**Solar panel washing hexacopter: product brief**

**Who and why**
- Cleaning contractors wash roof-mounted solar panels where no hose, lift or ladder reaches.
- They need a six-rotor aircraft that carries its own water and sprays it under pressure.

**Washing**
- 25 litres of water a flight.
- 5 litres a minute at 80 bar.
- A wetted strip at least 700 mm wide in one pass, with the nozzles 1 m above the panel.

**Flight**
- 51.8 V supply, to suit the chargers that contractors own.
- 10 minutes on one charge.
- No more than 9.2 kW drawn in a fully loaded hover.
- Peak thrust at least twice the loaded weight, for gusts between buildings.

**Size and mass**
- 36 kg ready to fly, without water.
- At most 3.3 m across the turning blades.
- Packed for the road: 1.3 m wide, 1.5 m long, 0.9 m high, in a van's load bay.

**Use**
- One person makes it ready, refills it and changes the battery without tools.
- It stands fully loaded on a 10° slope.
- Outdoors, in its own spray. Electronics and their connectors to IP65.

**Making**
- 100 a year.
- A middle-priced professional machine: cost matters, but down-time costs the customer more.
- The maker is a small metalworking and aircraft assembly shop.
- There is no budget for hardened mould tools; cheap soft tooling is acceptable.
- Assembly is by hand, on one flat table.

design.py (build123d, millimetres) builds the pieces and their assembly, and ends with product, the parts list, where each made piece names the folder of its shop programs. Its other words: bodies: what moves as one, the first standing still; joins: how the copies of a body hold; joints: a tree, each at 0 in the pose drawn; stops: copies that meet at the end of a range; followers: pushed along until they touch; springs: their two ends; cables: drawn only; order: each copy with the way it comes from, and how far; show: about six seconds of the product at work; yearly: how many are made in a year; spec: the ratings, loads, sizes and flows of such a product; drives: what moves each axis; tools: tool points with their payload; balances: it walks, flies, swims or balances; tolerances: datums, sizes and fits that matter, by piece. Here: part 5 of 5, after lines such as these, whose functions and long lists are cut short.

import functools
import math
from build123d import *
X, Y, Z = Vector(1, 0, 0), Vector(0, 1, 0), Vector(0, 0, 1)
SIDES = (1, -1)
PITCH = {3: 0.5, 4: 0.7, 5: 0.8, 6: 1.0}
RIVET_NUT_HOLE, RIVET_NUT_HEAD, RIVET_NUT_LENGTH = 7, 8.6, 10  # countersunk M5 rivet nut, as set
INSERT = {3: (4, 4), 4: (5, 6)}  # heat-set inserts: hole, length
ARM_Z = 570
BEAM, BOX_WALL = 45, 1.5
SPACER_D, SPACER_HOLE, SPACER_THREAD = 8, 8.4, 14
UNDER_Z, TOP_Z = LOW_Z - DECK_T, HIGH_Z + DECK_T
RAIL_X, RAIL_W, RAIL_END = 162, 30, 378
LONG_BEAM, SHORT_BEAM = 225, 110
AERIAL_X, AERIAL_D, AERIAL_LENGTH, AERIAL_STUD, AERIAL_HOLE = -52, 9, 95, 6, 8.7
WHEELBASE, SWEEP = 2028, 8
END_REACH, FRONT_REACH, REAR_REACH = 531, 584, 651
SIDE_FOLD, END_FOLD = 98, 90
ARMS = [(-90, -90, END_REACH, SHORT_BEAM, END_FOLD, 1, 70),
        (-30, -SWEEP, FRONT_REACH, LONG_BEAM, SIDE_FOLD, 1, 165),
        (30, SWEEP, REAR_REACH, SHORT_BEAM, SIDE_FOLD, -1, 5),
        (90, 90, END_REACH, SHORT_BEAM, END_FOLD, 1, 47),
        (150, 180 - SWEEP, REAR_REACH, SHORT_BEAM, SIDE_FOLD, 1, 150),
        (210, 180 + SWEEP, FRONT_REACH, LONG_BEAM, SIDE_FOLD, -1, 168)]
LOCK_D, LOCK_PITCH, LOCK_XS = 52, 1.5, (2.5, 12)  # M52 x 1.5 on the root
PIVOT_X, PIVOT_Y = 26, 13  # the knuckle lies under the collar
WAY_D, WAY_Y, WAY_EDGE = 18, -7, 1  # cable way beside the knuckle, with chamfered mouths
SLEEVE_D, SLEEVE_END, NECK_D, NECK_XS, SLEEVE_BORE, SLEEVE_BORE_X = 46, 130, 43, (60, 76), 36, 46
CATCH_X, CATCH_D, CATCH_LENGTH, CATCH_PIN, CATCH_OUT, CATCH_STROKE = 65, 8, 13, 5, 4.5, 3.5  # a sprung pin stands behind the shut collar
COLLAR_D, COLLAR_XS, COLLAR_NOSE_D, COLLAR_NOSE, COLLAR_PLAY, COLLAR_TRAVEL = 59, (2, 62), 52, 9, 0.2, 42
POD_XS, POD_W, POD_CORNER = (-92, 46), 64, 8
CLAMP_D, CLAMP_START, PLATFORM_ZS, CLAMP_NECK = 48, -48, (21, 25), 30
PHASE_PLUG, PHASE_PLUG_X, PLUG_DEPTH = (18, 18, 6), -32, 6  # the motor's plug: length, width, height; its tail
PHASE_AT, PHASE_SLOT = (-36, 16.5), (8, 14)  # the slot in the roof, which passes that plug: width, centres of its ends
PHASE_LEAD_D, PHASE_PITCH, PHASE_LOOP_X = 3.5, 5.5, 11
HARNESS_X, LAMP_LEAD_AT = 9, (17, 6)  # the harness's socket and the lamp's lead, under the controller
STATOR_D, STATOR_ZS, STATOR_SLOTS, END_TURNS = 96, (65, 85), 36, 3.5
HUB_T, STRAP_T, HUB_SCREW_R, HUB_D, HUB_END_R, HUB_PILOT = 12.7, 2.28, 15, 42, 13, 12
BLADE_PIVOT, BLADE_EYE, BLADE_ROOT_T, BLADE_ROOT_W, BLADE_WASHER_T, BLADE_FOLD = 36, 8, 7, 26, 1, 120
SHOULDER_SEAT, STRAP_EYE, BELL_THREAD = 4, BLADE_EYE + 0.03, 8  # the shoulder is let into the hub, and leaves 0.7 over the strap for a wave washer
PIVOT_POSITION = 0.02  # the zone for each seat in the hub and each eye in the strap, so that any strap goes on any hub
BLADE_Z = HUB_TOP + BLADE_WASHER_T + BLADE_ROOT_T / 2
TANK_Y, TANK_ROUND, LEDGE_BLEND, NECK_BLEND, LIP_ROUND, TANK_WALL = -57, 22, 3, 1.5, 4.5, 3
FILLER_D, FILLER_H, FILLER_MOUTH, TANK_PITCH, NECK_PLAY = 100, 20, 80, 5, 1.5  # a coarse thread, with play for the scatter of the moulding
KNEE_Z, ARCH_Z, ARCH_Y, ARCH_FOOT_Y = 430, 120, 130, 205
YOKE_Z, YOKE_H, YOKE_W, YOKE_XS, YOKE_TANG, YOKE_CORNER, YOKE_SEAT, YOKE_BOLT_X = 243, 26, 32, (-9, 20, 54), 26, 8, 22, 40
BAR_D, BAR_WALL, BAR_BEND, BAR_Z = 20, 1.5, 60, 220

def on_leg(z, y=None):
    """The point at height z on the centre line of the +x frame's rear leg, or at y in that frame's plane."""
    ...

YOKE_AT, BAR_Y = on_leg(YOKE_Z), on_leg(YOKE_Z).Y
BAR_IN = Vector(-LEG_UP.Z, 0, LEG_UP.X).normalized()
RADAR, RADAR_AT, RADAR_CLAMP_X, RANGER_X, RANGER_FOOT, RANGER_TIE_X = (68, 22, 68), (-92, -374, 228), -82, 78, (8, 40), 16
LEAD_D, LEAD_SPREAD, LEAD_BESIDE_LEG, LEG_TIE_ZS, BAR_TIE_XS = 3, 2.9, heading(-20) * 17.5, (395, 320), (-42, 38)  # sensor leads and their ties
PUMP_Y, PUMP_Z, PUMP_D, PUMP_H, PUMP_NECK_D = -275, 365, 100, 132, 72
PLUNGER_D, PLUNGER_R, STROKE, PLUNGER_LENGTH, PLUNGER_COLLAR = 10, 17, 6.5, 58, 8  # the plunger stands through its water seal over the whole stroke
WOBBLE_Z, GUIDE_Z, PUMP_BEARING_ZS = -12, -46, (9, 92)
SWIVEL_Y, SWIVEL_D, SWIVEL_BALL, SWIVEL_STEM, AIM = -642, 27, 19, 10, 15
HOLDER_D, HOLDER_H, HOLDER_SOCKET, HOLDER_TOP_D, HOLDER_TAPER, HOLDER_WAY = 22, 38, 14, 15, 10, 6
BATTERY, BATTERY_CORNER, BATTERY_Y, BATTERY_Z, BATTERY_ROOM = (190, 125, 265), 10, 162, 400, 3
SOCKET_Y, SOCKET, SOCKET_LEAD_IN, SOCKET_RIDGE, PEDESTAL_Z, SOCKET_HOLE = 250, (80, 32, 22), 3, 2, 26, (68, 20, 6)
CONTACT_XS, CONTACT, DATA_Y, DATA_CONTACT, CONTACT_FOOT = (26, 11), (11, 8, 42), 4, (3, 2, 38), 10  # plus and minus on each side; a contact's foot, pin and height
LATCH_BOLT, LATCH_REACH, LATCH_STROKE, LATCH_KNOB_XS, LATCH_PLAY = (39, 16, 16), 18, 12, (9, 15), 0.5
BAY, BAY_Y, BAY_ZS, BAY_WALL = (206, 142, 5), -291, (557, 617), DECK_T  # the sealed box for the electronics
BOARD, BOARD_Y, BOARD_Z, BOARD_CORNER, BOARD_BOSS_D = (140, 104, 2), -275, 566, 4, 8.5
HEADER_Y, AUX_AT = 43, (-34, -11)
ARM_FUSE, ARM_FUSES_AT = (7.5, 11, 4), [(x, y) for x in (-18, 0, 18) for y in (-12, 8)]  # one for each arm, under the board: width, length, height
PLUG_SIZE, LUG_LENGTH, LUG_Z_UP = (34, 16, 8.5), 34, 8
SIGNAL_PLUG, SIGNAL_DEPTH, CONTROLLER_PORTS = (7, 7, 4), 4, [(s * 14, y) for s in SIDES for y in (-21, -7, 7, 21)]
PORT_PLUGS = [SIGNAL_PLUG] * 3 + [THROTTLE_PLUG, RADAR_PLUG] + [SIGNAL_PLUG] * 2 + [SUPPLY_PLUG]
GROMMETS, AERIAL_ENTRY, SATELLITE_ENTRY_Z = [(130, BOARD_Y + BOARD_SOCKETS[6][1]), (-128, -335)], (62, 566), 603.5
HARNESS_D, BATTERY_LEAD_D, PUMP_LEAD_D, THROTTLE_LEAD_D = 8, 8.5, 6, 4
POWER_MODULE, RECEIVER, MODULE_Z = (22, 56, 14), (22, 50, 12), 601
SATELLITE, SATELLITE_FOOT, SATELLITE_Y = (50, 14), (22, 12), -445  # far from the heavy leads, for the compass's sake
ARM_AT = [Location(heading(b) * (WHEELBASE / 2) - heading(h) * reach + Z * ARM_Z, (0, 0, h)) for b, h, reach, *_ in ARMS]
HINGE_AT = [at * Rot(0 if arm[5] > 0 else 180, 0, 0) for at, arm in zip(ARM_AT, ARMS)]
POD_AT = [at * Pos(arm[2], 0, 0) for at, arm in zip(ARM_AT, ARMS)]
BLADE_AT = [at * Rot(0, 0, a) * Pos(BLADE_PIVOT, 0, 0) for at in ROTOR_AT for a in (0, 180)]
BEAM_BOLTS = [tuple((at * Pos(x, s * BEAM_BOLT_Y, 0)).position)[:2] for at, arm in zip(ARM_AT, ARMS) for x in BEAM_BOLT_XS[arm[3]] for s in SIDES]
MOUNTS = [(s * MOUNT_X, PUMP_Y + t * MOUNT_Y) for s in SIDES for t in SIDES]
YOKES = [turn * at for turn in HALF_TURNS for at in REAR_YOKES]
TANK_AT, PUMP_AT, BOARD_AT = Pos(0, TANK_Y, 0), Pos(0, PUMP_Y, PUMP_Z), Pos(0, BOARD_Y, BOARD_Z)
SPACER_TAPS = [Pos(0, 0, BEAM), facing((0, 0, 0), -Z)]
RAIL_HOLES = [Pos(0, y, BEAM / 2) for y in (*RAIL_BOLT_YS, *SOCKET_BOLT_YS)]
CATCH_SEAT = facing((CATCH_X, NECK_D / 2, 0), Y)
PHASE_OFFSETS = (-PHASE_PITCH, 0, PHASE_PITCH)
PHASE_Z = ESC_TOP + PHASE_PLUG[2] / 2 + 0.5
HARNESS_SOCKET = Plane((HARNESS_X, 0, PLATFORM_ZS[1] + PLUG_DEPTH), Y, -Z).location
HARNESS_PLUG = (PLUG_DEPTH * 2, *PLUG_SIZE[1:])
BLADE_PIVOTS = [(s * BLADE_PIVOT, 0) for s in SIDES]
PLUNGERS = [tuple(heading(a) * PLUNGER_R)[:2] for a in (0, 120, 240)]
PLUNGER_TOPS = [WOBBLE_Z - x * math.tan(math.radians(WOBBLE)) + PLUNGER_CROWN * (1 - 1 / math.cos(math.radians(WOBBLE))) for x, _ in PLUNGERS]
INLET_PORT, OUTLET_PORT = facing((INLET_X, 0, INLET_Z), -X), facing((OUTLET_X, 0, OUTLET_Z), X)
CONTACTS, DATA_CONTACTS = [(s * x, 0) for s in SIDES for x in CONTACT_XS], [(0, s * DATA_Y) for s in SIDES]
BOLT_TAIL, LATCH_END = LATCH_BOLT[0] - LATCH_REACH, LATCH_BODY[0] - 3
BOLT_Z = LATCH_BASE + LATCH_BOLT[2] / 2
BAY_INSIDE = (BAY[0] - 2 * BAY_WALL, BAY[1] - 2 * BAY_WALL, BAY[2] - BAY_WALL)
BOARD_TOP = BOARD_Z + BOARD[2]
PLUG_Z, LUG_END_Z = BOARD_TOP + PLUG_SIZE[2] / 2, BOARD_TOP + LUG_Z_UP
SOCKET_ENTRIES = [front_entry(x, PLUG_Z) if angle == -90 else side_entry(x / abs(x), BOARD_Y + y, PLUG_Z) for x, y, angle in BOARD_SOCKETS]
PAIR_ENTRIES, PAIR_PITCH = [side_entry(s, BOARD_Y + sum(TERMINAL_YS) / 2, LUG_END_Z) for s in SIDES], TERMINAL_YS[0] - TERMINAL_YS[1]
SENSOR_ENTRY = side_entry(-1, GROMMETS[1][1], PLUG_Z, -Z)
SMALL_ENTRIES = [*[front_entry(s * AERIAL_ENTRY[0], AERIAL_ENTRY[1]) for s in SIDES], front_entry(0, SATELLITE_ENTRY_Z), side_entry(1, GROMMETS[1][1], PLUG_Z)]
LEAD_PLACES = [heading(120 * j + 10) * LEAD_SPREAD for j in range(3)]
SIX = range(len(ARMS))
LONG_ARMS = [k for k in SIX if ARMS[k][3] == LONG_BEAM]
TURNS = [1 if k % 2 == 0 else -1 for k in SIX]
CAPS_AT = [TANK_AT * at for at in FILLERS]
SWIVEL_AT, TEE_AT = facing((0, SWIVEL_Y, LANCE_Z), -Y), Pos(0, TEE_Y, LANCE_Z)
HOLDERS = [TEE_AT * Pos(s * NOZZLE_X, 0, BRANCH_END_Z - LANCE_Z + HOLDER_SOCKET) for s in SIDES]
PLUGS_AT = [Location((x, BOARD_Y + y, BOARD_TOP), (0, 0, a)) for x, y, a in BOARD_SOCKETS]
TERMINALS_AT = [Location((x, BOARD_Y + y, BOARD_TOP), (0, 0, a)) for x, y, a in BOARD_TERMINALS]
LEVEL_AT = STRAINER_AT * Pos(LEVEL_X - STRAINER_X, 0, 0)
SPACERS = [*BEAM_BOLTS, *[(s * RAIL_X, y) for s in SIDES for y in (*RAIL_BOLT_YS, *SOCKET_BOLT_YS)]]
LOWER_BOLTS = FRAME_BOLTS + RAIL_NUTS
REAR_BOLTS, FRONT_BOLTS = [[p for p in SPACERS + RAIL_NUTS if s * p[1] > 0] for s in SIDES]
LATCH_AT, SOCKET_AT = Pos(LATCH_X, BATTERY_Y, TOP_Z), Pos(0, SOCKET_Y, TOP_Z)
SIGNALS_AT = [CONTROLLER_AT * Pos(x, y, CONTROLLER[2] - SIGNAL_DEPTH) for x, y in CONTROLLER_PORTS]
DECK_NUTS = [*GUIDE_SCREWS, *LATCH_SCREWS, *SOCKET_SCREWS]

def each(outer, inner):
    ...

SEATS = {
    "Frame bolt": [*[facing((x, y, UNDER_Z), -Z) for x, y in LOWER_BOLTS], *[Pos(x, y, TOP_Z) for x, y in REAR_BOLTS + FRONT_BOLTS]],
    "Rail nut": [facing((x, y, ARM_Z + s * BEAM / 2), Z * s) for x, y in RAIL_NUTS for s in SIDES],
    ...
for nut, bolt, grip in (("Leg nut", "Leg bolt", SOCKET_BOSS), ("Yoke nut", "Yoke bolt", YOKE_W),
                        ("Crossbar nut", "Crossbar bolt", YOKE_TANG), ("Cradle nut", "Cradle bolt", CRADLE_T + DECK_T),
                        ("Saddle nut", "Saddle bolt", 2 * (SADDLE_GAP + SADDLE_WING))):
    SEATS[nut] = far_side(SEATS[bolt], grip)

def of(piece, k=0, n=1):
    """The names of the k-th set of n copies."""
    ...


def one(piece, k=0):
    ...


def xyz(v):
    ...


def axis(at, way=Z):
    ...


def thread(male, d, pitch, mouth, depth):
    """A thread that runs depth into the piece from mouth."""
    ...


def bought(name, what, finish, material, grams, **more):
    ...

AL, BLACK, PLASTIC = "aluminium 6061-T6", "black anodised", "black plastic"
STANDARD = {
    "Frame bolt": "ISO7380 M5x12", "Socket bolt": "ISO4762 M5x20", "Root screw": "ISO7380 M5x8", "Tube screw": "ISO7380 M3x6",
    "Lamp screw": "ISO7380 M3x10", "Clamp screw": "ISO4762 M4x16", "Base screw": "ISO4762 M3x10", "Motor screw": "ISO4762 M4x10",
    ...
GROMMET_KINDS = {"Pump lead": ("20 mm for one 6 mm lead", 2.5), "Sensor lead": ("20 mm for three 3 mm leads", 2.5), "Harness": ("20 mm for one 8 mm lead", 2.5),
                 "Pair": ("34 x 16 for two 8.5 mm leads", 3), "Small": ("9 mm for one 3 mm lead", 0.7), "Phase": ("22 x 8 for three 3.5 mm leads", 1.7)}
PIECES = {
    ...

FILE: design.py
    **{k: v for name in ("Keeper nut", "Rail nut") for k, v in bought(
        name, "countersunk blind rivet nut M5", "stainless steel", "stainless steel", 1.7, set=True, threads=[thread(False, 5, PITCH[5], Pos(0, 0, 0), RIVET_NUT_LENGTH)]).items()},
    **bought("Vent patch", "self-adhesive membrane vent 19 mm on a polyester carrier, IP67", "white plastic", "PET", 0.2),
    **{name: {"bought": f"INSERT M{d}x{INSERT[d][1]}", "finish": "brass"} for name, d in (("Board insert", 3), ("Lid insert", 3), ("Bay insert", 4))},
    **bought("Power plug", "XT60I connector pair 35 A, 100 A for a minute, with signal pin", "#f0b010 plastic", "PA6", 9),
    **bought("Power terminal", "board terminal M6 250 A with ring lug", "brass", "brass", 20),
    **bought("Damping pad", "self-adhesive damping pad 40 x 50 x 3", "grey foam", "foam", 2),
    **bought("Flight controller", "flight controller 5 V 3 W with two inertial sensors and barometer", "#303034 paint", "aluminium", 60),
    **bought("Power module", "power module 14S to 5 V 3 A and 12 V 3 A", PLASTIC, "aluminium", 45),
    **bought("Receiver", "radio receiver 2.4 GHz 5 V", PLASTIC, "ABS", 20),
    **bought("Satellite module", "GNSS and compass module 5 V on a self-adhesive foot, IP67", "white plastic", "ABS", 40),
    **bought("Cover washer", "rubber sealing washer 4 x 9 x 1", "black rubber", "rubber EPDM", 0.1),
    **{k: v for kind, (size, grams) in GROMMET_KINDS.items()
       for k, v in bought(f"{kind} grommet", f"split sealing grommet IP65, {size}", "black rubber", "rubber EPDM", grams).items()},
    **bought("Rail edge strip", "rubber edge strip for 1.5 mm sheet, 262 long", "black rubber", "rubber EPDM", 2),
    **bought("Strainer seal", "rubber sealing washer 12 x 18 x 1.5", "black rubber", "rubber EPDM", 0.3),
    **bought("Level switch seal", "rubber sealing washer 6 x 10 x 1.5", "black rubber", "rubber EPDM", 0.1),
    **bought("Frame spacer", "round aluminium standoff 8 x 45, M5 in both ends", "aluminium", "aluminium", 4.7, threads=[thread(False, 5, PITCH[5], at, SPACER_THREAD) for at in SPACER_TAPS]),
    **bought("Sleeve rivet", "countersunk blind rivet 3.2 x 8", "stainless steel", "stainless steel", 0.5, set=True),
    **{k: v for name in ("Sensor tie", "Bar tie", "Leg tie", "Harness tie") for k, v in bought(name, "cable tie 3.6 x 140", PLASTIC, "PA6", 0.5, flexible=True).items()},
    **{name: {"bought": size, "finish": "stainless steel"} for name, size in STANDARD.items()},
}

BEAMS = ["Short beam-1", "Long beam-1", "Short beam-2", "Short beam-3", "Short beam-4", "Long beam-2"]
ROOTS = ["End hinge root-1", "Side hinge root-1", "Side hinge root-2", "End hinge root-2", "Side hinge root-3", "Side hinge root-4"]
TUBES = ["End arm tube-1", "Front arm tube-1", "Rear arm tube-1", "End arm tube-2", "Rear arm tube-2", "Front arm tube-2"]
LENSES = ["Nose lamp lens-1", *of("Lamp lens", 0, 5)]
BLADES = [name for k in SIX for name in of("Anticlockwise blade" if TURNS[k] > 0 else "Clockwise blade", k // 2, 2)]
ON_ARM = {"Hinge sleeve": 1, "Hinge pin": 1, "Sleeve rivet": 4, "Motor base": 1, "Controller housing": 1, "Speed controller": 1, "Motor stator": 1, "Motor winding": 1, "Phase grommet": 1,
          "Motor bearing outer ring": 2, "Lamp board": 1, "Tube screw": 2, "Lamp screw": 2, "Clamp screw": 2, "Base screw": 4, "Motor screw": 4, "Controller screw": 2,
          "Drag ring": 1, "Catch body": 1, "Phase plug": 1, "Harness plug": 1, "Lamp plug": 1, "Housing gasket": 1, "Plug retainer": 1, "Retainer screw": 2, "Harness tie": 1}
ON_ROTOR = {"Motor bell": 1, "Motor bearing inner ring": 2, "Shaft washer": 1, "Shaft screw": 1, "Hub plate": 1, "Hub screw": 4, "Hub strap": 1, "Blade screw": 2, "Blade washer": 4,
            "Blade spring washer": 2}
SPRAY_BAR = ["Tee-1", "Stem seal-2", *[name for piece in ("Union nut", "Branch", "Nozzle holder", "Nozzle tip", "Tip seal", "Nozzle cap") for name in of(piece, 0, 2)]]
BODIES = {
    "frame": ["Front lower deck-1"],
    **{f"arm {k + 1}": [TUBES[k], LENSES[k], *[name for piece, n in ON_ARM.items() for name in of(piece, k, n)]] for k in SIX},
    **{f"collar {k + 1}": of("Lock collar", k) for k in SIX},
    **{f"catch {k + 1}": of("Catch pin", k) for k in SIX},
    **{f"rotor {k + 1}": [name for piece, n in ON_ROTOR.items() for name in of(piece, k, n)] for k in SIX},
    **{f"blade {j + 1}": [name] for j, name in enumerate(BLADES)},
    "pump shaft": ["Pump rotor-1", *of("Pump bearing inner ring", 0, 2)],
    **{f"plunger {j + 1}": of("Plunger", j) for j in range(3)},
    "spray bar": ["Swivel ball-1", *SPRAY_BAR],
    **{f"cap {j + 1}": [one("Filler cap", j), one("Filler seal", j)] for j in range(2)},
    "battery": ["Battery-1"],
    "latch": ["Battery latch-1"],
}

UNLOCKED, STOW_FOLD = 360 * COLLAR_TRAVEL / LOCK_PITCH, 92
STOW_TURNS = {END_REACH: -80, FRONT_REACH: -160, REAR_REACH: 170}  # from the blades lying back over their arm, in the way of the fold


def stowed_blades(k):
    """Both blades are folded side by side, and the hub is turned so that they clear the tank and the other arms' blades."""
    _, bearing, reach, _, _, way, blades = ARMS[k]
    return {f"rotor {k + 1}": (bearing + 90 + STOW_TURNS[reach] * way - blades + 180) % 360 - 180, f"blade {2 * k + 1}": STOW_FOLD, f"blade {2 * k + 2}": -STOW_FOLD}


def unlocked(k):
    return {f"catch {k + 1}": CATCH_STROKE, f"lock {k + 1}": UNLOCKED, **stowed_blades(k)}


# the rear arms fold first, the front ones outside them, and nose and tail last
FOLDED_BEFORE = {0: (2, 1), 1: (2,), 2: (), 3: (4, 5), 4: (), 5: (4,)}


def before_fold(k):
    moves = {name: value for j in ((0, 1, 2) if k < 3 else (3, 4, 5)) for name, value in unlocked(j).items()}
    return {**moves, **{f"fold {j + 1}": SIDE_FOLD for j in FOLDED_BEFORE[k]}}


JOINTS = [
    *[{"name": f"fold {k + 1}", "type": "hinge", "on": "frame", "moves": f"arm {k + 1}", "at": xyz(HINGE_AT[k] * Pos(PIVOT_X, PIVOT_Y, 0)), "axis": axis(HINGE_AT[k]),
       "range": [0, ARMS[k][4]], "after": before_fold(k), "holds_by": [one("Hinge bush", k), one("Hinge pin", k)]} for k in SIX],
    # the collar leaves the root's thread after seven turns, and from there it slides along the arm
    *[{"name": f"lock {k + 1}", "type": "screw", "on": f"arm {k + 1}", "moves": f"collar {k + 1}", "at": xyz(ARM_AT[k]), "axis": axis(ARM_AT[k], X),
       "pitch": LOCK_PITCH, "range": [0, 360 * (ARMS[k][2] + POD_XS[0] - COLLAR_XS[1]) / LOCK_PITCH], "after": {f"catch {k + 1}": CATCH_STROKE}, "comes_out": True} for k in SIX],
    *[{"name": f"catch {k + 1}", "type": "slide", "on": f"arm {k + 1}", "moves": f"catch {k + 1}", "at": xyz(HINGE_AT[k] * CATCH_SEAT), "axis": axis(HINGE_AT[k], -Y),
       "range": [0, CATCH_STROKE]} for k in SIX],
    *[{"name": f"rotor {k + 1}", "type": "hinge", "on": f"arm {k + 1}", "moves": f"rotor {k + 1}", "at": xyz(POD_AT[k] * Pos(0, 0, STATOR_ZS[0])), "axis": [0, 0, 1]} for k in SIX],
    # a wave washer under the screw's head presses strap, nylon washers and blade together
    *[{"name": f"blade {j + 1}", "type": "hinge", "on": f"rotor {j // 2 + 1}", "moves": f"blade {j + 1}", "at": xyz(at * Pos(0, 0, BLADE_Z)), "axis": [0, 0, 1],
       "range": [-BLADE_FOLD, BLADE_FOLD], "holds_by": [one("Blade washer", 2 * j), BLADES[j]]} for j, at in enumerate(BLADE_AT)],
    {"name": "pump", "type": "hinge", "on": "frame", "moves": "pump shaft", "at": xyz(PUMP_AT), "axis": [0, 0, 1]},
    *[{"name": f"plunger {j + 1}", "type": "slide", "on": "frame", "moves": f"plunger {j + 1}", "at": xyz(PUMP_AT * Pos(x, y, GUIDE_Z)), "axis": [0, 0, 1],
       "range": [PLUNGER_TOPS[0] - top, PLUNGER_TOPS[0] - top + STROKE]} for j, ((x, y), top) in enumerate(zip(PLUNGERS, PLUNGER_TOPS))],
    # the swivel is a ball that also leans and rolls; only the pitch that aims the jets is a joint here
    {"name": "aim", "type": "hinge", "on": "frame", "moves": "spray bar", "at": xyz(SWIVEL_AT), "axis": [1, 0, 0], "range": [-AIM, AIM], "holds_by": ["Swivel socket-1", "Swivel ball-1"]},
    *[{"name": f"cap {j + 1}", "type": "screw", "on": "frame", "moves": f"cap {j + 1}", "at": xyz(at), "axis": axis(at), "pitch": TANK_PITCH,
       "range": [0, 360 * FILLER_H / TANK_PITCH], "comes_out": True} for j, at in enumerate(CAPS_AT)],
    {"name": "latch", "type": "slide", "on": "frame", "moves": "latch", "at": xyz(LATCH_AT * Pos(0, 0, BOLT_Z)), "axis": [1, 0, 0], "range": [0, LATCH_STROKE]},
    {"name": "battery", "type": "slide", "on": "frame", "moves": "battery", "at": [0, BATTERY_Y, BATTERY_Z], "axis": [0, 0, 1], "range": [0, TOP_Z - BATTERY_Z + 10],
     "after": {"latch": LATCH_STROKE}, "comes_out": True, "holds_by": "hand"},
]

BOX_SPACERS = {**{BEAMS[k]: of("Frame spacer", k, 4) for k in SIX},
               **{one("Side rail", j): [one("Frame spacer", len(BEAM_BOLTS) + j * len(RAIL_HOLES) + i) for i in range(len(RAIL_HOLES))] for j in range(2)}}
CONTACT_COPIES = of("Socket contact", 0, len(CONTACTS)) + of("Data contact", 0, len(DATA_CONTACTS))
PACK_NUTS = of("Deck nut", 0, len(DECK_NUTS))
CONTROLLER_PLUGS = [*of("Signal plug", 0, PORT_PLUGS.count(SIGNAL_PLUG)), "Throttle plug-1", "Radar plug-1", "Supply plug-1"]
JOINS = [
    *[join for k in SIX for join in ([one("Hinge bush", k), ROOTS[k], "press"], [one("Hinge pin", k), one("Hinge sleeve", k), "press"], [TUBES[k], one("Hinge sleeve", k), "glue"],
                                     [ROOTS[k], BEAMS[k], "glue"], [one("Motor base", k), TUBES[k], "clamp"], [one("Catch body", k), one("Hinge sleeve", k), "press"],
                                     [one("Phase plug", k), one("Speed controller", k), "press"], [one("Harness plug", k), one("Speed controller", k), "press"],
                                     [one("Lamp plug", k), one("Lamp board", k), "press"], [one("Harness tie", k), one("Plug retainer", k), "tie"])],
    *[[name, box, "glue"] for box, names in BOX_SPACERS.items() for name in names],
    ["Deck web-1", "Rear lower deck-1", "glue"], ["Nose panel-1", "Front cover-1", "glue"],
    *[[one("Aerial nut", j), one("Long beam", j), "press"] for j in range(2)],
    *[[one("Tank buffer", j), plate, "glue"] for j, plate in enumerate(("Front lower deck-1", "Rear lower deck-1"))],
    *[[one(tie, j), other, "tie"] for j in range(2) for tie, other in (("Sensor tie", "Height sensor-1"), ("Sensor tie", "Crossbar-2"), ("Bar tie", "Crossbar-2"), ("Leg tie", "Leg frame-2"))],
    *[[one("Motor bearing outer ring", j), one("Motor stator", j // 2), "press"] for j in range(12)],
    *[[one("Motor bearing inner ring", j), one("Motor bell", j // 2), "press"] for j in range(12)],
    *[[one("Lamp board", k), LENSES[k], "press"] for k in SIX], *[[one("Phase grommet", k), one("Controller housing", k), "press"] for k in SIX],
    *[[name, "Battery socket-1", "press"] for name in CONTACT_COPIES],
    *[[one(f"Pump bearing {race} ring", j), seat, "press"] for j in range(2) for race, seat in (("outer", "Pump motor-1"), ("inner", "Pump rotor-1"))],
    *[[name, "Pump head-1", "press"] for name in of("Check valve", 0, 6)],
    *[[name, "Front lower deck-1", "glue"] for name in of("Mount nut", 0, len(MOUNTS))], *[[name, "Rear upper deck-1", "glue"] for name in PACK_NUTS],
    *[[name, "Bay-1", "press"] for piece in ("Board insert", "Lid insert", "Bay insert") for name in of(piece, 0, len(SEATS[piece]))],
    *[[name, "Flight controller-1", "press"] for name in CONTROLLER_PLUGS],
    *[[one(piece, j), one("Side rail", j // 2), "crimp"] for piece in ("Keeper nut", "Rail nut") for j in range(4)],
    *[[one("Foot sleeve", j), one("Leg frame", j // 2), "glue"] for j in range(4)],
    *[[one("Branch", j), one("Nozzle holder", j), "solder"] for j in range(2)],  # silver solder
    # compression fittings: a nut swages a ferrule onto each tube, and can be undone again
    *[[one("Branch", j), one("Union nut", j), "crimp"] for j in range(2)], ["Lance-1", "Lance elbow-1", "crimp"], ["Lance-1", "Swivel socket-1", "crimp"],
    *[[name, "Distribution board-1", "solder"] for name in of("Power plug", 0, 7) + of("Power terminal", 0, 4) + of("Arm fuse", 0, len(ARM_FUSES_AT))],
    # on double-sided tape
    *[[name, "Front upper deck-1", "glue"] for name in ("Satellite module-1", "Cover gasket-1")], *[[name, "Bay-1", "glue"] for name in ("Power module-1", "Receiver-1")],
    ["Vent patch-1", "Bay lid-1", "glue"],
    *[["Tank-1", one("Side rail", j), "rests"] for j in range(2)],
    ["Cover gasket-2", "Rear upper deck-1", "glue"], ["Damping pad-1", "Distribution board-1", "glue"], ["Damping pad-1", "Flight controller-1", "glue"],
    ["Pressure hose-1", "Hose nut-1", "crimp"], ["Pressure hose-1", "Lance elbow-1", "crimp"],
    ["Suction hose-1", "Strainer-1", "press"], ["Suction hose-1", "Suction coupling-1", "press"], *[[name, "Suction hose-1", "clamp"] for name in of("Hose clip", 0, 2)],
]


# ---------------------------------------------------------------- order of assembly
def put(names, way, travel):
    return {"put": [names] if isinstance(names, str) else names, "from": xyz(way), "travel": travel}


def fasten(piece, first=0, count=None, travel=30):
    """Steps for a run of fasteners, those that come from one side together."""
    ways = {}
    for j, at in list(enumerate(SEATS[piece]))[first:first + count if count else None]:
        ways.setdefault(tuple(axis(at)), []).append(one(piece, j))
    return [put(names, way, travel) for way, names in ways.items()]


def built(name, steps, way, travel):
    """A group that is built on the bench, and then put."""
    return [{"group": name, "steps": steps}, put(f"@{name}", way, travel)]


def root_steps(k):
    """The hinge is pressed together on the bench, and bonded into its beam."""
    out = Vector(axis(ARM_AT[k], X))
    nut = [{"put": [BEAMS[k].replace("Long beam", "Aerial nut")], "path": [xyz(Z * 3), xyz(out * 70)]}] if k in LONG_ARMS else []
    knuckle = built(f"knuckle {k + 1}", [{"put": [ROOTS[k]]}, put(one("Hinge sleeve", k), out, 40), put([one("Hinge bush", k), one("Hinge pin", k)], axis(HINGE_AT[k]), 45),
                                         put([one("Catch body", k), one("Catch pin", k)], axis(HINGE_AT[k], Y), 20), {"put": of("Drag ring", k), "in_place": "opened"}], out, 50)
    top = fasten("Root screw", 4 * len(ARMS) + 2 * LONG_ARMS.index(k), 2) if k in LONG_ARMS else []
    return built(f"root {k + 1}", [{"put": [BEAMS[k]]}, *nut, *knuckle, *fasten("Root screw", 4 * k, 4), *top], Z, 80)


def rail_steps(j):
    """The rail goes on empty: its leads are drawn in later, from window to window, with their plugs and lugs on."""
    return built(f"rail {j + 1}", [{"put": of("Side rail", j)}, *fasten("Keeper nut", 2 * j, 2), *fasten("Rail nut", 2 * j, 2), put(of("Rail edge strip", j, 2), -X * SIDES[j], 10)], Z, 60)


def arm_steps(k):
    """Every lead is plugged while its socket lies open. The motor's plug goes through the slot in the roof on the bench, and the split grommet round its leads;
    their loop lets the drive stand 90 above its seat while the plug is pushed home."""
    out = Vector(axis(ARM_AT[k], X))
    rings = [[one("Motor bearing outer ring", 2 * k + j), one("Motor bearing inner ring", 2 * k + j)] for j in range(2)]
    # The bell is pressed into the upper bearing while a tube through the empty lower seat backs its inner ring.
    # The lower bearing follows under a flat punch on both its rings, with the bell's hub seat and the stator's foot backed.
    drive = [{"put": [one("Motor stator", k), one("Motor winding", k)]}, put(rings[1], Z, 20), put(one("Motor bell", k), Z, 45), put(rings[0], -Z, 20),
             *fasten("Shaft washer", k, 1), *fasten("Shaft screw", k, 1), put(one("Controller housing", k), -Z, 30), *fasten("Motor screw", 4 * k, 4, 40),
             put(one("Phase grommet", k), -Z, 40)]
    controller = [{"put": of("Speed controller", k)}, put(one("Harness plug", k), -Z, 10), put(one("Plug retainer", k), -Z, 10), *fasten("Retainer screw", 2 * k, 2),
                  {"put": of("Harness tie", k), "in_place": "tied"}]
    return [put(TUBES[k], out, 60), *fasten("Sleeve rivet", 4 * k, 4), {**put(one("Lock collar", k), out, ARMS[k][2] + 40), "aside": {one("Catch pin", k): axis(HINGE_AT[k], -Y * CATCH_STROKE)}},
            put(one("Motor base", k), out, 140), *fasten("Tube screw", 2 * k, 2), *fasten("Clamp screw", 2 * k, 2),
            *built(f"controller {k + 1}", controller, Z, 30), *fasten("Controller screw", 2 * k, 2), put(one("Housing gasket", k), Z, 40),
            {"group": f"drive {k + 1}", "steps": drive}, put(one("Phase plug", k), out, 10), put(f"@drive {k + 1}", Z, 40), *fasten("Base screw", 4 * k, 4),
            *built(f"lamp {k + 1}", [{"put": [LENSES[k], one("Lamp board", k)]}, put(one("Lamp plug", k), -out, 20)], out, 30), *fasten("Lamp screw", 2 * k, 2)]


def grommet_steps():
    entries = {"Harness grommet": SOCKET_ENTRIES[:6], "Pair grommet": PAIR_ENTRIES, "Small grommet": SMALL_ENTRIES}
    seats = {"Pump lead grommet-2": SOCKET_ENTRIES[6], "Sensor lead grommet-2": SENSOR_ENTRY, **{one(piece, j): at for piece, places in entries.items() for j, at in enumerate(places)}}
    return [put([name for name, at in seats.items() if axis(at) == xyz(way)], way, 10) for way in (X, -X, Y)]


def rotor_steps(k):
    washers = of("Blade washer", k, 4)
    return [put(one("Hub plate", k), Z, 20), *fasten("Hub screw", 4 * k, 4), put(washers[::2], Z, 20), put(BLADES[2 * k:2 * k + 2], Z, 40), put(washers[1::2], Z, 20),
            put(one("Hub strap", k), Z, 20), *fasten("Blade spring washer", 2 * k, 2), *fasten("Blade screw", 2 * k, 2)]


def crossbar_steps(j, more):
    hanger = [{"put": of("Hanger post", j)}, put(one("Lance saddle", 2 * j), -Z, 20), put(one("Bar clamp", j), Z, 20), *fasten("Hanger screw", j, 1)]
    return [{"put": of("Crossbar", j)}, *[put(one("Leg yoke", 2 * j + i), axis(YOKES[2 * j + i], -X), 50) for i in range(2)], *fasten("Crossbar bolt", 2 * j, 2, 45), *fasten("Crossbar nut", 2 * j, 2),
            *built(f"hanger {j + 1}", hanger, -Z, 20), put(one("Bar cap", j), Z, 20), *fasten("Bar screw", 2 * j, 2), *more]


def leg_steps(j, way):
    return built(f"leg {j + 1}", [{"put": of("Leg frame", j)}, {"put": of("Foot sleeve", j, 2), "along": one("Leg frame", j)}], way, 60)


PUMP_COPIES = ["Pump case-1", "Pump motor-1", "Pump rotor-1", "Pump head-1", "Plunger spring pressed-1", *of("Plunger spring", 0, 2), *of("Plunger", 0, 3), *of("Check valve", 0, 6),
               *of("Water seal", 0, 3), *of("Box plug", 0, 2),
               *of("Shield screw", 0, 4), *of("Head screw", 0, 3), *of("Pump bearing outer ring", 0, 2), *of("Pump bearing inner ring", 0, 2)]
MOUNT_COPIES = of("Rubber mount", 0, 2 * len(MOUNTS))
ORDER = [
    {"put": ["Front lower deck-1", "Rear lower deck-1"]},
    *fasten("Mount nut"), put(["Pump lead grommet-1", "Sensor lead grommet-1", *of("Tank buffer", 0, 2)], Z, 20),
    put(of("Cover block", 0, 4), Z, 20), *fasten("Block screw", 0, 2), *fasten("Block screw", 4, 2),
    put("Battery cradle-1", -Z, 20), *fasten("Cradle bolt"), *fasten("Cradle nut"),
    *[step for k in SIX for step in root_steps(k)], *rail_steps(0), *rail_steps(1), put("Deck web-1", Z, 20),
    put(of("Frame spacer", 0, len(SPACERS)), Z, 50), *fasten("Frame bolt", 0, len(LOWER_BOLTS)), put(of("Leg socket", 0, 4), -Z, 20), *fasten("Socket bolt"), put(of("Aerial", 0, 2), -Z, 20),
    *built("rear deck", [{"put": ["Rear upper deck-1"]}, put(PACK_NUTS, -Z, 20), put(of("Cover block", 2, 2), Z, 20), *fasten("Block screw", 6, 2), put("Cover gasket-2", Z, 20)], Z, 30),
    *fasten("Frame bolt", len(LOWER_BOLTS), len(REAR_BOLTS)), put(of("Battery guide", 0, 2), Z, 130), *fasten("Guide screw"),
    # the socket's leads go down through the deck, lug by lug, and are drawn forward through the rails; it is changed the same way
    put(["Battery socket-1", *CONTACT_COPIES, "Socket gasket-1", *of("Socket bush", 0, 2), *of("Socket sleeve", 0, 2)], Z, 20), *fasten("Battery socket screw"),
    # the box is cabled while the front bay lies open from above
    *built("bay", [{"put": ["Bay-1"]}, *fasten("Board insert", travel=60), *fasten("Lid insert"), *fasten("Bay insert")], Z, 50), *fasten("Bay screw"), *grommet_steps(),
    *built("board", [{"put": ["Distribution board-1"]}, put(of("Power plug", 0, 7) + of("Power terminal", 0, 4), Z, 20), put(of("Arm fuse", 0, len(ARM_FUSES_AT)), -Z, 10), put("Damping pad-1", Z, 20), put("Flight controller-1", Z, 20)], Z, 80),
    *fasten("Board screw", travel=60), put("Power module-1", X, 10), put("Receiver-1", -X, 10),
    *built("front deck", [{"put": ["Front upper deck-1"]}, put(of("Side block", 0, 2), Z, 20), *fasten("Block screw", 2, 2), put("Cover gasket-1", Z, 20)], Z, 40),
    *fasten("Frame bolt", len(LOWER_BOLTS) + len(REAR_BOLTS), len(FRONT_BOLTS)), put("Satellite module-1", Z, 20), put(CONTROLLER_PLUGS, Z, 40),
    put("Bay gasket-1", Z, 20), *built("lid", [{"put": ["Bay lid-1"]}, put("Vent patch-1", Z, 10)], Z, 20), *fasten("Lid screw"),
    *built("pump", [{"put": PUMP_COPIES}, put("Bypass seal-1", Z, 12), put("Bypass valve-1", Z, 20), put(["Stem seal-1", "Drain seal-1"], -Y, 20), put(["Gauge-1", "Drain plug-1"], -Y, 20),
                    put("Inlet seal-1", -X, 20), put("Suction coupling-1", -X, 20), put("Hose nut-1", X, 20),
                    put("Pump bracket-1", X, 40), put("Pump bracket-2", -X, 40), *fasten("Pump screw", travel=15),
                    put(MOUNT_COPIES[::2], Z, 10), put(MOUNT_COPIES[1::2], -Z, 10), put(of("Mount sleeve", 0, len(MOUNTS)), Z, 30)], -Z, 40),
    *fasten("Mount washer", travel=10), *fasten("Mount screw", travel=35),
    *built("landing gear", [{"group": "rear bar", "steps": crossbar_steps(0, [])},
                            {"group": "front bar", "steps": crossbar_steps(1, [put("Radar-1", -Y, 20), put("Bar clamp-3", Y, 20), *fasten("Bar screw", 4, 2), put("Height sensor-1", -Z, 20),
                                                                              {"put": of("Sensor tie", 0, 2), "in_place": "tied"}])},
                            {"put": ["@rear bar"]}, put("@front bar", -Y, 50), *leg_steps(0, -BAR_IN), *leg_steps(1, Vector(BAR_IN.X, 0, -BAR_IN.Z)),
                            *fasten("Yoke bolt", travel=50), *fasten("Yoke nut")], -Z, 60),
    *fasten("Leg bolt", travel=50), *fasten("Leg nut", travel=15), {"put": of("Leg tie", 0, 2) + of("Bar tie", 0, 2), "in_place": "tied"},
    *built("lance", [{"put": ["Lance-1"]}, put("Lance elbow-1", Y, 30), put(["Swivel socket-1", "Swivel ball-1"], -Y, 30),
                     *built("tee", [{"put": ["Tee-1"]}, put("Stem seal-2", Y, 10)], -Y, 20),
                     *[step for j, s in enumerate(SIDES) for step in built(f"branch {j + 1}", [
                         {"put": of("Branch", j)}, put(one("Nozzle holder", j), -Z, 20), put(one("Union nut", j), -X * s, 30),
                         *built(f"tip {j + 1}", [{"put": of("Nozzle tip", j)}, {"put": of("Tip seal", j), "in_place": "opened"}], -Z, 20),
                         put(one("Nozzle cap", j), -Z, 30)], X * s, 20)]], -Z, 20),
    put(["Lance saddle-2", "Lance saddle-4"], -Z, 20), *fasten("Saddle bolt"), *fasten("Saddle nut"), {"put": ["Pressure hose-1"], "in_place": "threaded"},
    *[step for k in SIX for step in arm_steps(k)],
    *built("nose", [{"put": ["Front cover-1"]}, put("Nose panel-1", Y, 10)], Z, 110), put("Rear cover-1", Z, 110), *fasten("Cover washer", travel=10), *fasten("Cover screw", travel=15),
    *built("tank", [{"put": ["Tank-1"]},
                    *built("outlet", [{"put": ["Outlet cap-1"]}, put(["Strainer seal-1", "Level switch seal-1"], -Z, 10), put(["Strainer-1", "Level switch-1"], -Z, 70),
                                      put(["Strainer nut-1", "Level switch nut-1"], Z, 60), put("Outlet seal-1", Z, 60)], -Z, 70),
                    *[put(one(piece, j), axis(at), 30) for j, at in enumerate(CAPS_AT) for piece in ("Filler seal", "Filler cap")]], Z, 480),
    *[put(one("Tank keeper", j), X * s, 30) for j, s in enumerate(SIDES)], *fasten("Keeper screw"),
    {"put": ["Suction hose-1"], "in_place": "threaded"}, {"put": of("Hose clip", 0, 2), "in_place": "opened"},
    *[step for k in SIX for step in rotor_steps(k)],
    put("Battery-1", Z, 280), put(["Latch body-1", "Battery latch-1", "Latch spring-1"], X, 20), *fasten("Latch screw"),
]

# ---------------------------------------------------------------- wiring
def cable(d, corners, bodies=("frame",), finish="black rubber"):
    """Straights and bends of just over three diameters' radius. bodies: one for each corner; the last goes on to the end."""
    corners = [c.position if isinstance(c, Location) else Vector(c) for c in corners]
    ways = [(b - a).normalized() for a, b in zip(corners, corners[1:])]
    body = lambda i: bodies[min(i, len(bodies) - 1)]
    points = [[body(0), xyz(corners[0]), xyz(ways[0])]]
    for i, (corner, way_in, way_out) in enumerate(zip(corners[1:], ways, ways[1:]), 1):
        back = 3.1 * d * math.tan(math.radians(way_in.get_angle(way_out)) / 2)
        points += [[body(i), xyz(corner - way_in * back), xyz(way_in)]] * (back > 1) + [[body(i), xyz(corner + way_out * back * (back > 1)), xyz(way_out)]]
    return {"d": d, "finish": finish, "through": [*points, [body(len(corners) - 1), xyz(corners[-1]), xyz(ways[-1])]]}

# The posts at its windows part each rail into two lanes: the battery's pair lies in the inner one, and the rear arms' harnesses in the outer one.
INNER_LANE, OUTER_LANE, PAIR_ZS, TAIL_Z, DATA_Z, LANE_END = RAIL_X - 8.5, RAIL_X + 8.5, (ARM_Z + 4.5, ARM_Z - 4.5), PLUG_Z - 9, ARM_Z + 12, 268
PLUG_ENDS = [(at * Pos(PLUG_SIZE[0] - 4, 0, PLUG_SIZE[2] / 2)).position for at in PLUGS_AT]
SIGNAL_ENDS = [(at * Pos(0, 0, SIGNAL_PLUG[0])).position for at in SIGNALS_AT]


def outside(entry, by=3):
    """A point on a grommet's axis, outside the box."""
    return (entry * Pos(0, 0, -by)).position


def down_to(port, z):
    return [Vector(SIGNAL_ENDS[port].X, SIGNAL_ENDS[port].Y, z), SIGNAL_ENDS[port]]


def to_beam(k):
    """From an arm's plug to the mouth of its beam: straight on in the nose, and through a side rail to the tail."""
    end, wall, beam = PLUG_ENDS[k], outside(SOCKET_ENTRIES[k]), ARM_AT[k]
    if k == 0:
        return [end, wall, beam * Pos(-SHORT_BEAM + 30, 0, 0)]
    if k in (1, 5):
        return [end, wall, beam * Pos((abs(end.X) - abs(beam.position.X)) / math.cos(math.radians(SWEEP)), 0, 0)]
    if k == 3:
        return [end, wall + X * -4, (-140, end.Y, TAIL_Z), (-OUTER_LANE, end.Y, TAIL_Z), (-OUTER_LANE, LANE_END, TAIL_Z), (0, 305, TAIL_Z), beam * Pos(-SHORT_BEAM + 10, 0, 0)]
    side = math.copysign(1, end.X)
    return [end, (side * OUTER_LANE, end.Y, PLUG_Z), (side * OUTER_LANE, LANE_END, PLUG_Z), (side * 80, 290, PLUG_Z), beam * Pos(-SHORT_BEAM - 45, 0, 0)]


SLACK_XS, SLACK_Y = range(175, 480, 55), 18


def arm_harness(k):
    """It crosses the knuckle in a braided sleeve, on the side away from the pin. The fold draws 34 mm of it, which lie in waves in the tube; its end is tied to the plug's retainer."""
    inboard = [*to_beam(k), HINGE_AT[k] * Pos(-60, 0, 0), HINGE_AT[k] * Pos(-5, WAY_Y, 0)]
    waves = [Pos(SLEEVE_END + 10, 0, 0), *[Pos(x, SLACK_Y * (-1) ** i, 0) for i, x in enumerate(SLACK_XS)], Pos(SLACK_XS.stop, 0, 0)]
    outboard = [*each([HINGE_AT[k]], [Pos(57, WAY_Y, 0), *waves]), *[POD_AT[k] * Pos(x, 0, -14) for x in (-25, HARNESS_X)], POD_AT[k] * HARNESS_SOCKET * Pos(0, 0, HARNESS_PLUG[0])]
    return cable(HARNESS_D, inboard + outboard, ["frame"] * len(inboard) + [f"arm {k + 1}"])


def pod_leads(k):
    """The phase leads lie side by side in a loop over the controller, 130 long at least, and the lamp's lead makes a loop in the tube."""
    pod, body, (x, y) = POD_AT[k], [f"arm {k + 1}"], LAMP_LEAD_AT
    phases = []
    for lane in [PHASE_AT[1] + offset for offset in PHASE_OFFSETS]:
        loop = [(PHASE_AT[0], lane), (PHASE_LOOP_X + lane, lane), (PHASE_LOOP_X + lane, -lane), (PHASE_PLUG_X, -lane)]
        phases.append([(*loop[0], STATOR_ZS[0] - END_TURNS), *[(*corner, PHASE_Z) for corner in loop]])
    lamp = [(x, y, PLATFORM_ZS[1]), (x, y, 8), (-30, 9, 8), (-30, 9, -9), (10, 9, -9), (28, 0, 0), (POD_XS[1] + SIGNAL_DEPTH - 3 - SIGNAL_PLUG[0], 0, 0)]
    return [cable(d, [pod * Pos(p) for p in points], body) for d, points in (*[(PHASE_LEAD_D, phase) for phase in phases], (2.5, lamp))]


def battery_lead(j):
    """Plus and minus lie against each other all the way, one pair in each rail, so that their fields cancel."""
    side, pole = SIDES[j // 2], j % 2
    lug, lane, x = (TERMINALS_AT[j] * Pos(LUG_LENGTH, 0, LUG_Z_UP)).position, PAIR_ZS[pole], side * CONTACT_XS[pole]
    return cable(BATTERY_LEAD_D, [lug, (side * (BAY[0] / 2 + 6), lug.Y, lug.Z), (side * INNER_LANE, lug.Y, lane), (side * INNER_LANE, SOCKET_Y, lane), (side * 70, SOCKET_Y, lane - 7),
                                  (x, SOCKET_Y, lane - 7), (x, SOCKET_Y, TOP_Z)], finish=("red rubber", "black rubber")[pole])


def data_lead():
    """From the pack's CAN pins, along the right rail above the pair."""
    wall, turn = outside(SMALL_ENTRIES[3]), SOCKET_Y - 19
    return cable(LEAD_D, [(0, SOCKET_Y, TOP_Z), (0, SOCKET_Y, DATA_Z), (0, turn, DATA_Z), (INNER_LANE, turn, DATA_Z), (INNER_LANE, -295, DATA_Z), (132, -295, DATA_Z), (132, wall.Y, wall.Z),
                          (80, wall.Y, wall.Z), (80, wall.Y, MODULE_Z), *down_to(1, MODULE_Z)])


def aerial_lead(j):
    beam, wall, z = ARM_AT[LONG_ARMS[j]], outside(SMALL_ENTRIES[j], 14), MODULE_Z - 5 + 12 * j
    x, y = (BAY_INSIDE[0] - RECEIVER[2]) / 2, BAY_Y - BAY[1] / 2 + 15
    return cable(LEAD_D, [beam * Pos(AERIAL_X, 0, AERIAL_STUD - BEAM / 2), beam * Pos(AERIAL_X, 0, -7), beam * Pos(-LONG_BEAM - 15, 0, -10), wall, (wall.X, y, wall.Z), (wall.X, y, z),
                          (x, y, z), (x, BOARD_Y - RECEIVER[1] / 2, z)])


def sensor_lead(j, tail):
    """From the flight controller through two grommets, and down the inner side of the front leg, to which it is tied."""
    spread, (x, y) = LEAD_PLACES[j], GROMMETS[1]
    leg = [Vector(-p.X, -p.Y, p.Z) + LEAD_BESIDE_LEG + spread for p in (on_leg(KNEE_Z), on_leg(YOKE_Z + 45))]
    top = MODULE_Z + 3
    bundle = [Vector(p) + spread - Z * spread.X for p in ((-80, y, top), (-80, y, PLUG_Z), (x, y, PLUG_Z), (x, y, UNDER_Z - 25))]
    return cable(LEAD_D, [*down_to((5, 6, 4)[j], bundle[0].Z)[::-1], *bundle, leg[0] + Z * 40, *leg, *tail])


LEVEL_END = (LEVEL_AT * Pos(0, 0, 6)).position
# behind the front crossbar: round each clamp, and in to the tube at each tie
ROUND_CLAMP, AT_TIE = 25 - BAR_Y, (BAR_D + LEAD_D) / 2 - BAR_Y
ALONG_BAR = [(x + step, y, BAR_Z) for x in BAR_TIE_XS for step, y in ((-24, ROUND_CLAMP), (-9, AT_TIE), (9, AT_TIE), (24, ROUND_CLAMP))][:-1]
MODULE_X, RECEIVER_X, AUX_Y = POWER_MODULE[2] - BAY_INSIDE[0] / 2, BAY_INSIDE[0] / 2 - RECEIVER[2], BOARD_Y + AUX_AT[1]
# Rails
#   51.8 V, 180 A in the hover with a full load, 200 A with the pump, 570 A for seconds: battery with its fuse, anti-spark socket of 300 A and 600 A peak (the isolator),
#   two pairs of 16 mm2 silicone leads (100 A and 11 W a metre in each lead), four 250 A terminals, distribution board.
#   51.8 V, 30 A (92 A for seconds) to each speed controller: 100 A 75 V fuse under the board, XT60I plugs at both ends of a sleeved harness of two twisted 12 AWG cores and a screened throttle core.
#   51.8 V, 20 A to the pump: 30 A 80 V fuse, XT60I socket and a lead of two 14 AWG cores with a speed core.
#   51.8 V, 1 A to the power module: 3 A 80 V fuse and a two-core lead. It gives 5 V 3 A and 12 V 3 A to the flight controller by a four-core lead,
#   whose plug fits the supply port only.
#   12 V, 0.2 A from each speed controller to its lamp: two-core lead with a plug.
# Drivers and inputs
#   Rotor motors: sensorless 80 A speed controller in the pod, three 12 AWG phase leads on one plug. Pump motor: driver in its end cap.
#   Seven throttle signals: the flight controller's nine-way port, nine-core lead, the board's header, the third pin of each socket.
#   Battery: its BMS gives volts, current, charge and temperature by the CAN pins and a two-core lead; a divider on the board gives the volts again, by the header.
#   On either the flight controller warns, returns and lands.
#   Radar (12 V, CAN, on a plug of its own), height sensor (5 V, serial) and level switch (5 V, contact; it stops the pump): a four-core lead each to the flight controller.
#   Satellite module and receiver (5 V, serial): a four-core lead each; two coaxial leads from the receiver to the aerials.
#   There is no brake, encoder, fan or stop button: the transmitter disarms the motors, and lifting the battery cuts all power.
CABLES = [
    *[arm_harness(k) for k in SIX], *[lead for k in SIX for lead in pod_leads(k)], *[battery_lead(j) for j in range(4)], data_lead(), *[aerial_lead(j) for j in range(2)],
    cable(PUMP_LEAD_D, [PLUG_ENDS[6], (*GROMMETS[0], PLUG_Z), (*GROMMETS[0], 522), (146, -312, 470), (100, -290, 452), (84, PUMP_Y, 491), (PUMP_D / 2 - 4, PUMP_Y, 491)]),
    cable(THROTTLE_LEAD_D, [(0, BOARD_Y + HEADER_Y, BOARD_TOP), (0, BOARD_Y + HEADER_Y, MODULE_Z + 3), *down_to(3, MODULE_Z + 3)]),
    cable(LEAD_D, [(AUX_AT[0], AUX_Y, BOARD_TOP), (AUX_AT[0], AUX_Y, MODULE_Z - 6), (MODULE_X, AUX_Y, MODULE_Z - 6)]),
    *[cable(LEAD_D, [(x, SIGNAL_ENDS[port].Y, MODULE_Z), *down_to(port, MODULE_Z)]) for x, port in ((MODULE_X, 7), (RECEIVER_X, 2))],
    cable(LEAD_D, [*[(0, SATELLITE_Y + y, TOP_Z + SATELLITE_FOOT[1] + 5) for y in (SATELLITE[0] / 2, SATELLITE[0])], outside(SMALL_ENTRIES[2], 12),
                   (0, BAY_Y - 40, SATELLITE_ENTRY_Z), *down_to(0, SATELLITE_ENTRY_Z)]),
    sensor_lead(0, [(-150, ROUND_CLAMP, BAR_Z + 12), (-110, ROUND_CLAMP, BAR_Z), *ALONG_BAR, (RANGER_X - 12, ROUND_CLAMP + 3, BAR_Z - 12), (RANGER_X, ROUND_CLAMP + 3, BAR_Z - 24),
                    (RANGER_X, 11 - BAR_Y, BAR_Z - 24)]),
    sensor_lead(1, [(-185, -290, 255), (-170, -170, 203), (-108, -68, LEVEL_END.Z - 22), (LEVEL_END.X, LEVEL_END.Y, LEVEL_END.Z - 24), LEVEL_END]),
    sensor_lead(2, [(-150, -BAR_Y, BAR_Z + 30), (-114, -BAR_Y, BAR_Z + 28), (-114, RADAR_AT[1] + RADAR[1] / 2, BAR_Z + 28)]),
]


def spun(turns):
    return {f"rotor {k + 1}": 360 * turns * TURNS[k] for k in SIX}


STOWED = {name: value + spun(5).get(name, 0) for k in SIX for name, value in unlocked(k).items()}
SHOW = [{"light": True, "seconds": 0.1},
        {"move": {**spun(1), "aim": -AIM}, "seconds": 0.8},
        {"move": {**spun(4), "pump": 1440}, "seconds": 2, "steady": True},
        {"move": {**spun(5), "pump": 1800, "aim": AIM}, "seconds": 0.8},
        {"move": {f"catch {k + 1}": CATCH_STROKE for k in SIX}, "seconds": 0.1},
        {"move": STOWED, "seconds": 0.8},
        *[{"move": {f"fold {k + 1}": ARMS[k][4] for k in pair}, "seconds": 0.6} for pair in ((2, 4), (1, 5), (0, 3))]]

def pivot_bores(z):
    return [{"at": [x, y, z], "d": STRAP_EYE, "size": "H7", "position": PIVOT_POSITION} for x, y in BLADE_PIVOTS]


TOLERANCES = {
    "Hub plate": {"general": "ISO 2768-mK", "datums": [[0, HUB_SCREW_R, 0], [0, 0, HUB_T / 2], [*BLADE_PIVOTS[0], HUB_T - SHOULDER_SEAT / 2]],
                  "features": pivot_bores(HUB_T - SHOULDER_SEAT / 2)},
    "Hub strap": {"general": "ISO 2768-mK", "datums": [[0, HUB_SCREW_R, 0], *[[x, y, STRAP_T / 2] for x, y in BLADE_PIVOTS]], "features": pivot_bores(STRAP_T / 2)},
}

product = {
    "name": "Solar panel washing hexacopter",
    "yearly": 100,
    "pieces": PIECES,
    "bodies": BODIES,
    "joins": JOINS,
    "joints": JOINTS,
    "stops": [{"joint": f"fold {k + 1}", "at": at, "between": [one("Hinge sleeve", k), ROOTS[k]]} for k in SIX for at in (0, ARMS[k][4])]
    + [{"joint": "latch", "at": at, "between": ["Battery latch-1", "Latch body-1"]} for at in (0, LATCH_STROKE)],
    "followers": [{"joint": f"plunger {j + 1}", "between": [one("Plunger", j), "Pump rotor-1"], "toward": 1} for j in range(3)],
    "springs": [{"copy": name, "from": ["frame", xyz(PUMP_AT * Pos(x, y, GUIDE_Z))], "to": [f"plunger {j + 1}", xyz(PUMP_AT * Pos(x, y, top - PLUNGER_COLLAR))]}
                for j, (name, (x, y), top) in enumerate(zip(["Plunger spring pressed-1", *of("Plunger spring", 0, 2)], PLUNGERS, PLUNGER_TOPS))]
    + [{"copy": "Latch spring-1", "from": ["frame", xyz(LATCH_AT * Pos(LATCH_END, 0, BOLT_Z))], "to": ["latch", xyz(LATCH_AT * Pos(BOLT_TAIL, 0, BOLT_Z))]}],
    "drives": [*[{"joint": f"rotor {k + 1}", "by": [one("Motor stator", k), one("Motor bell", k)], "rated": 5, "peak": 9, "speed": 4500 * 6} for k in SIX],
               {"joint": "pump", "by": ["Pump motor-1", "Pump rotor-1"], "rated": 2.7, "peak": 5, "speed": 3500 * 6}],
    # Filled to its line, 25 litres make 66 kg at take-off: 4.2 N m a rotor in the hover, and under half of the peak thrust; a tank full to its necks asks 4.7
    "tools": [{"on": "Tank-1", "at": [0, TANK_Y, 440], "payload_kg": 25}],
    "balances": True,
    "cables": CABLES,
    "order": ORDER,
    "tolerances": TOLERANCES,
    "show": SHOW,
    # IP65 is that of the sealed electronics box and pods, the hooded battery socket and the potted units; the covers are fairings
    "spec": {"grams": 36000, "volts": 51.8, "watts": 9200, "ip": 65, "run_hours": 0.17,
             "loads": [{"on": "Controller housing-3", "newtons": 240, "way": [0, 0, 1]}, {"in": "Lance-1", "bar": 80}],
             "flows": [{"of": "water", "bar": 80, "in": xyz(PUMP_AT * OUTLET_PORT), "out": xyz(at * Pos(0, 0, 2 - HOLDER_H)), "bore": 4} for at in HOLDERS]},
}
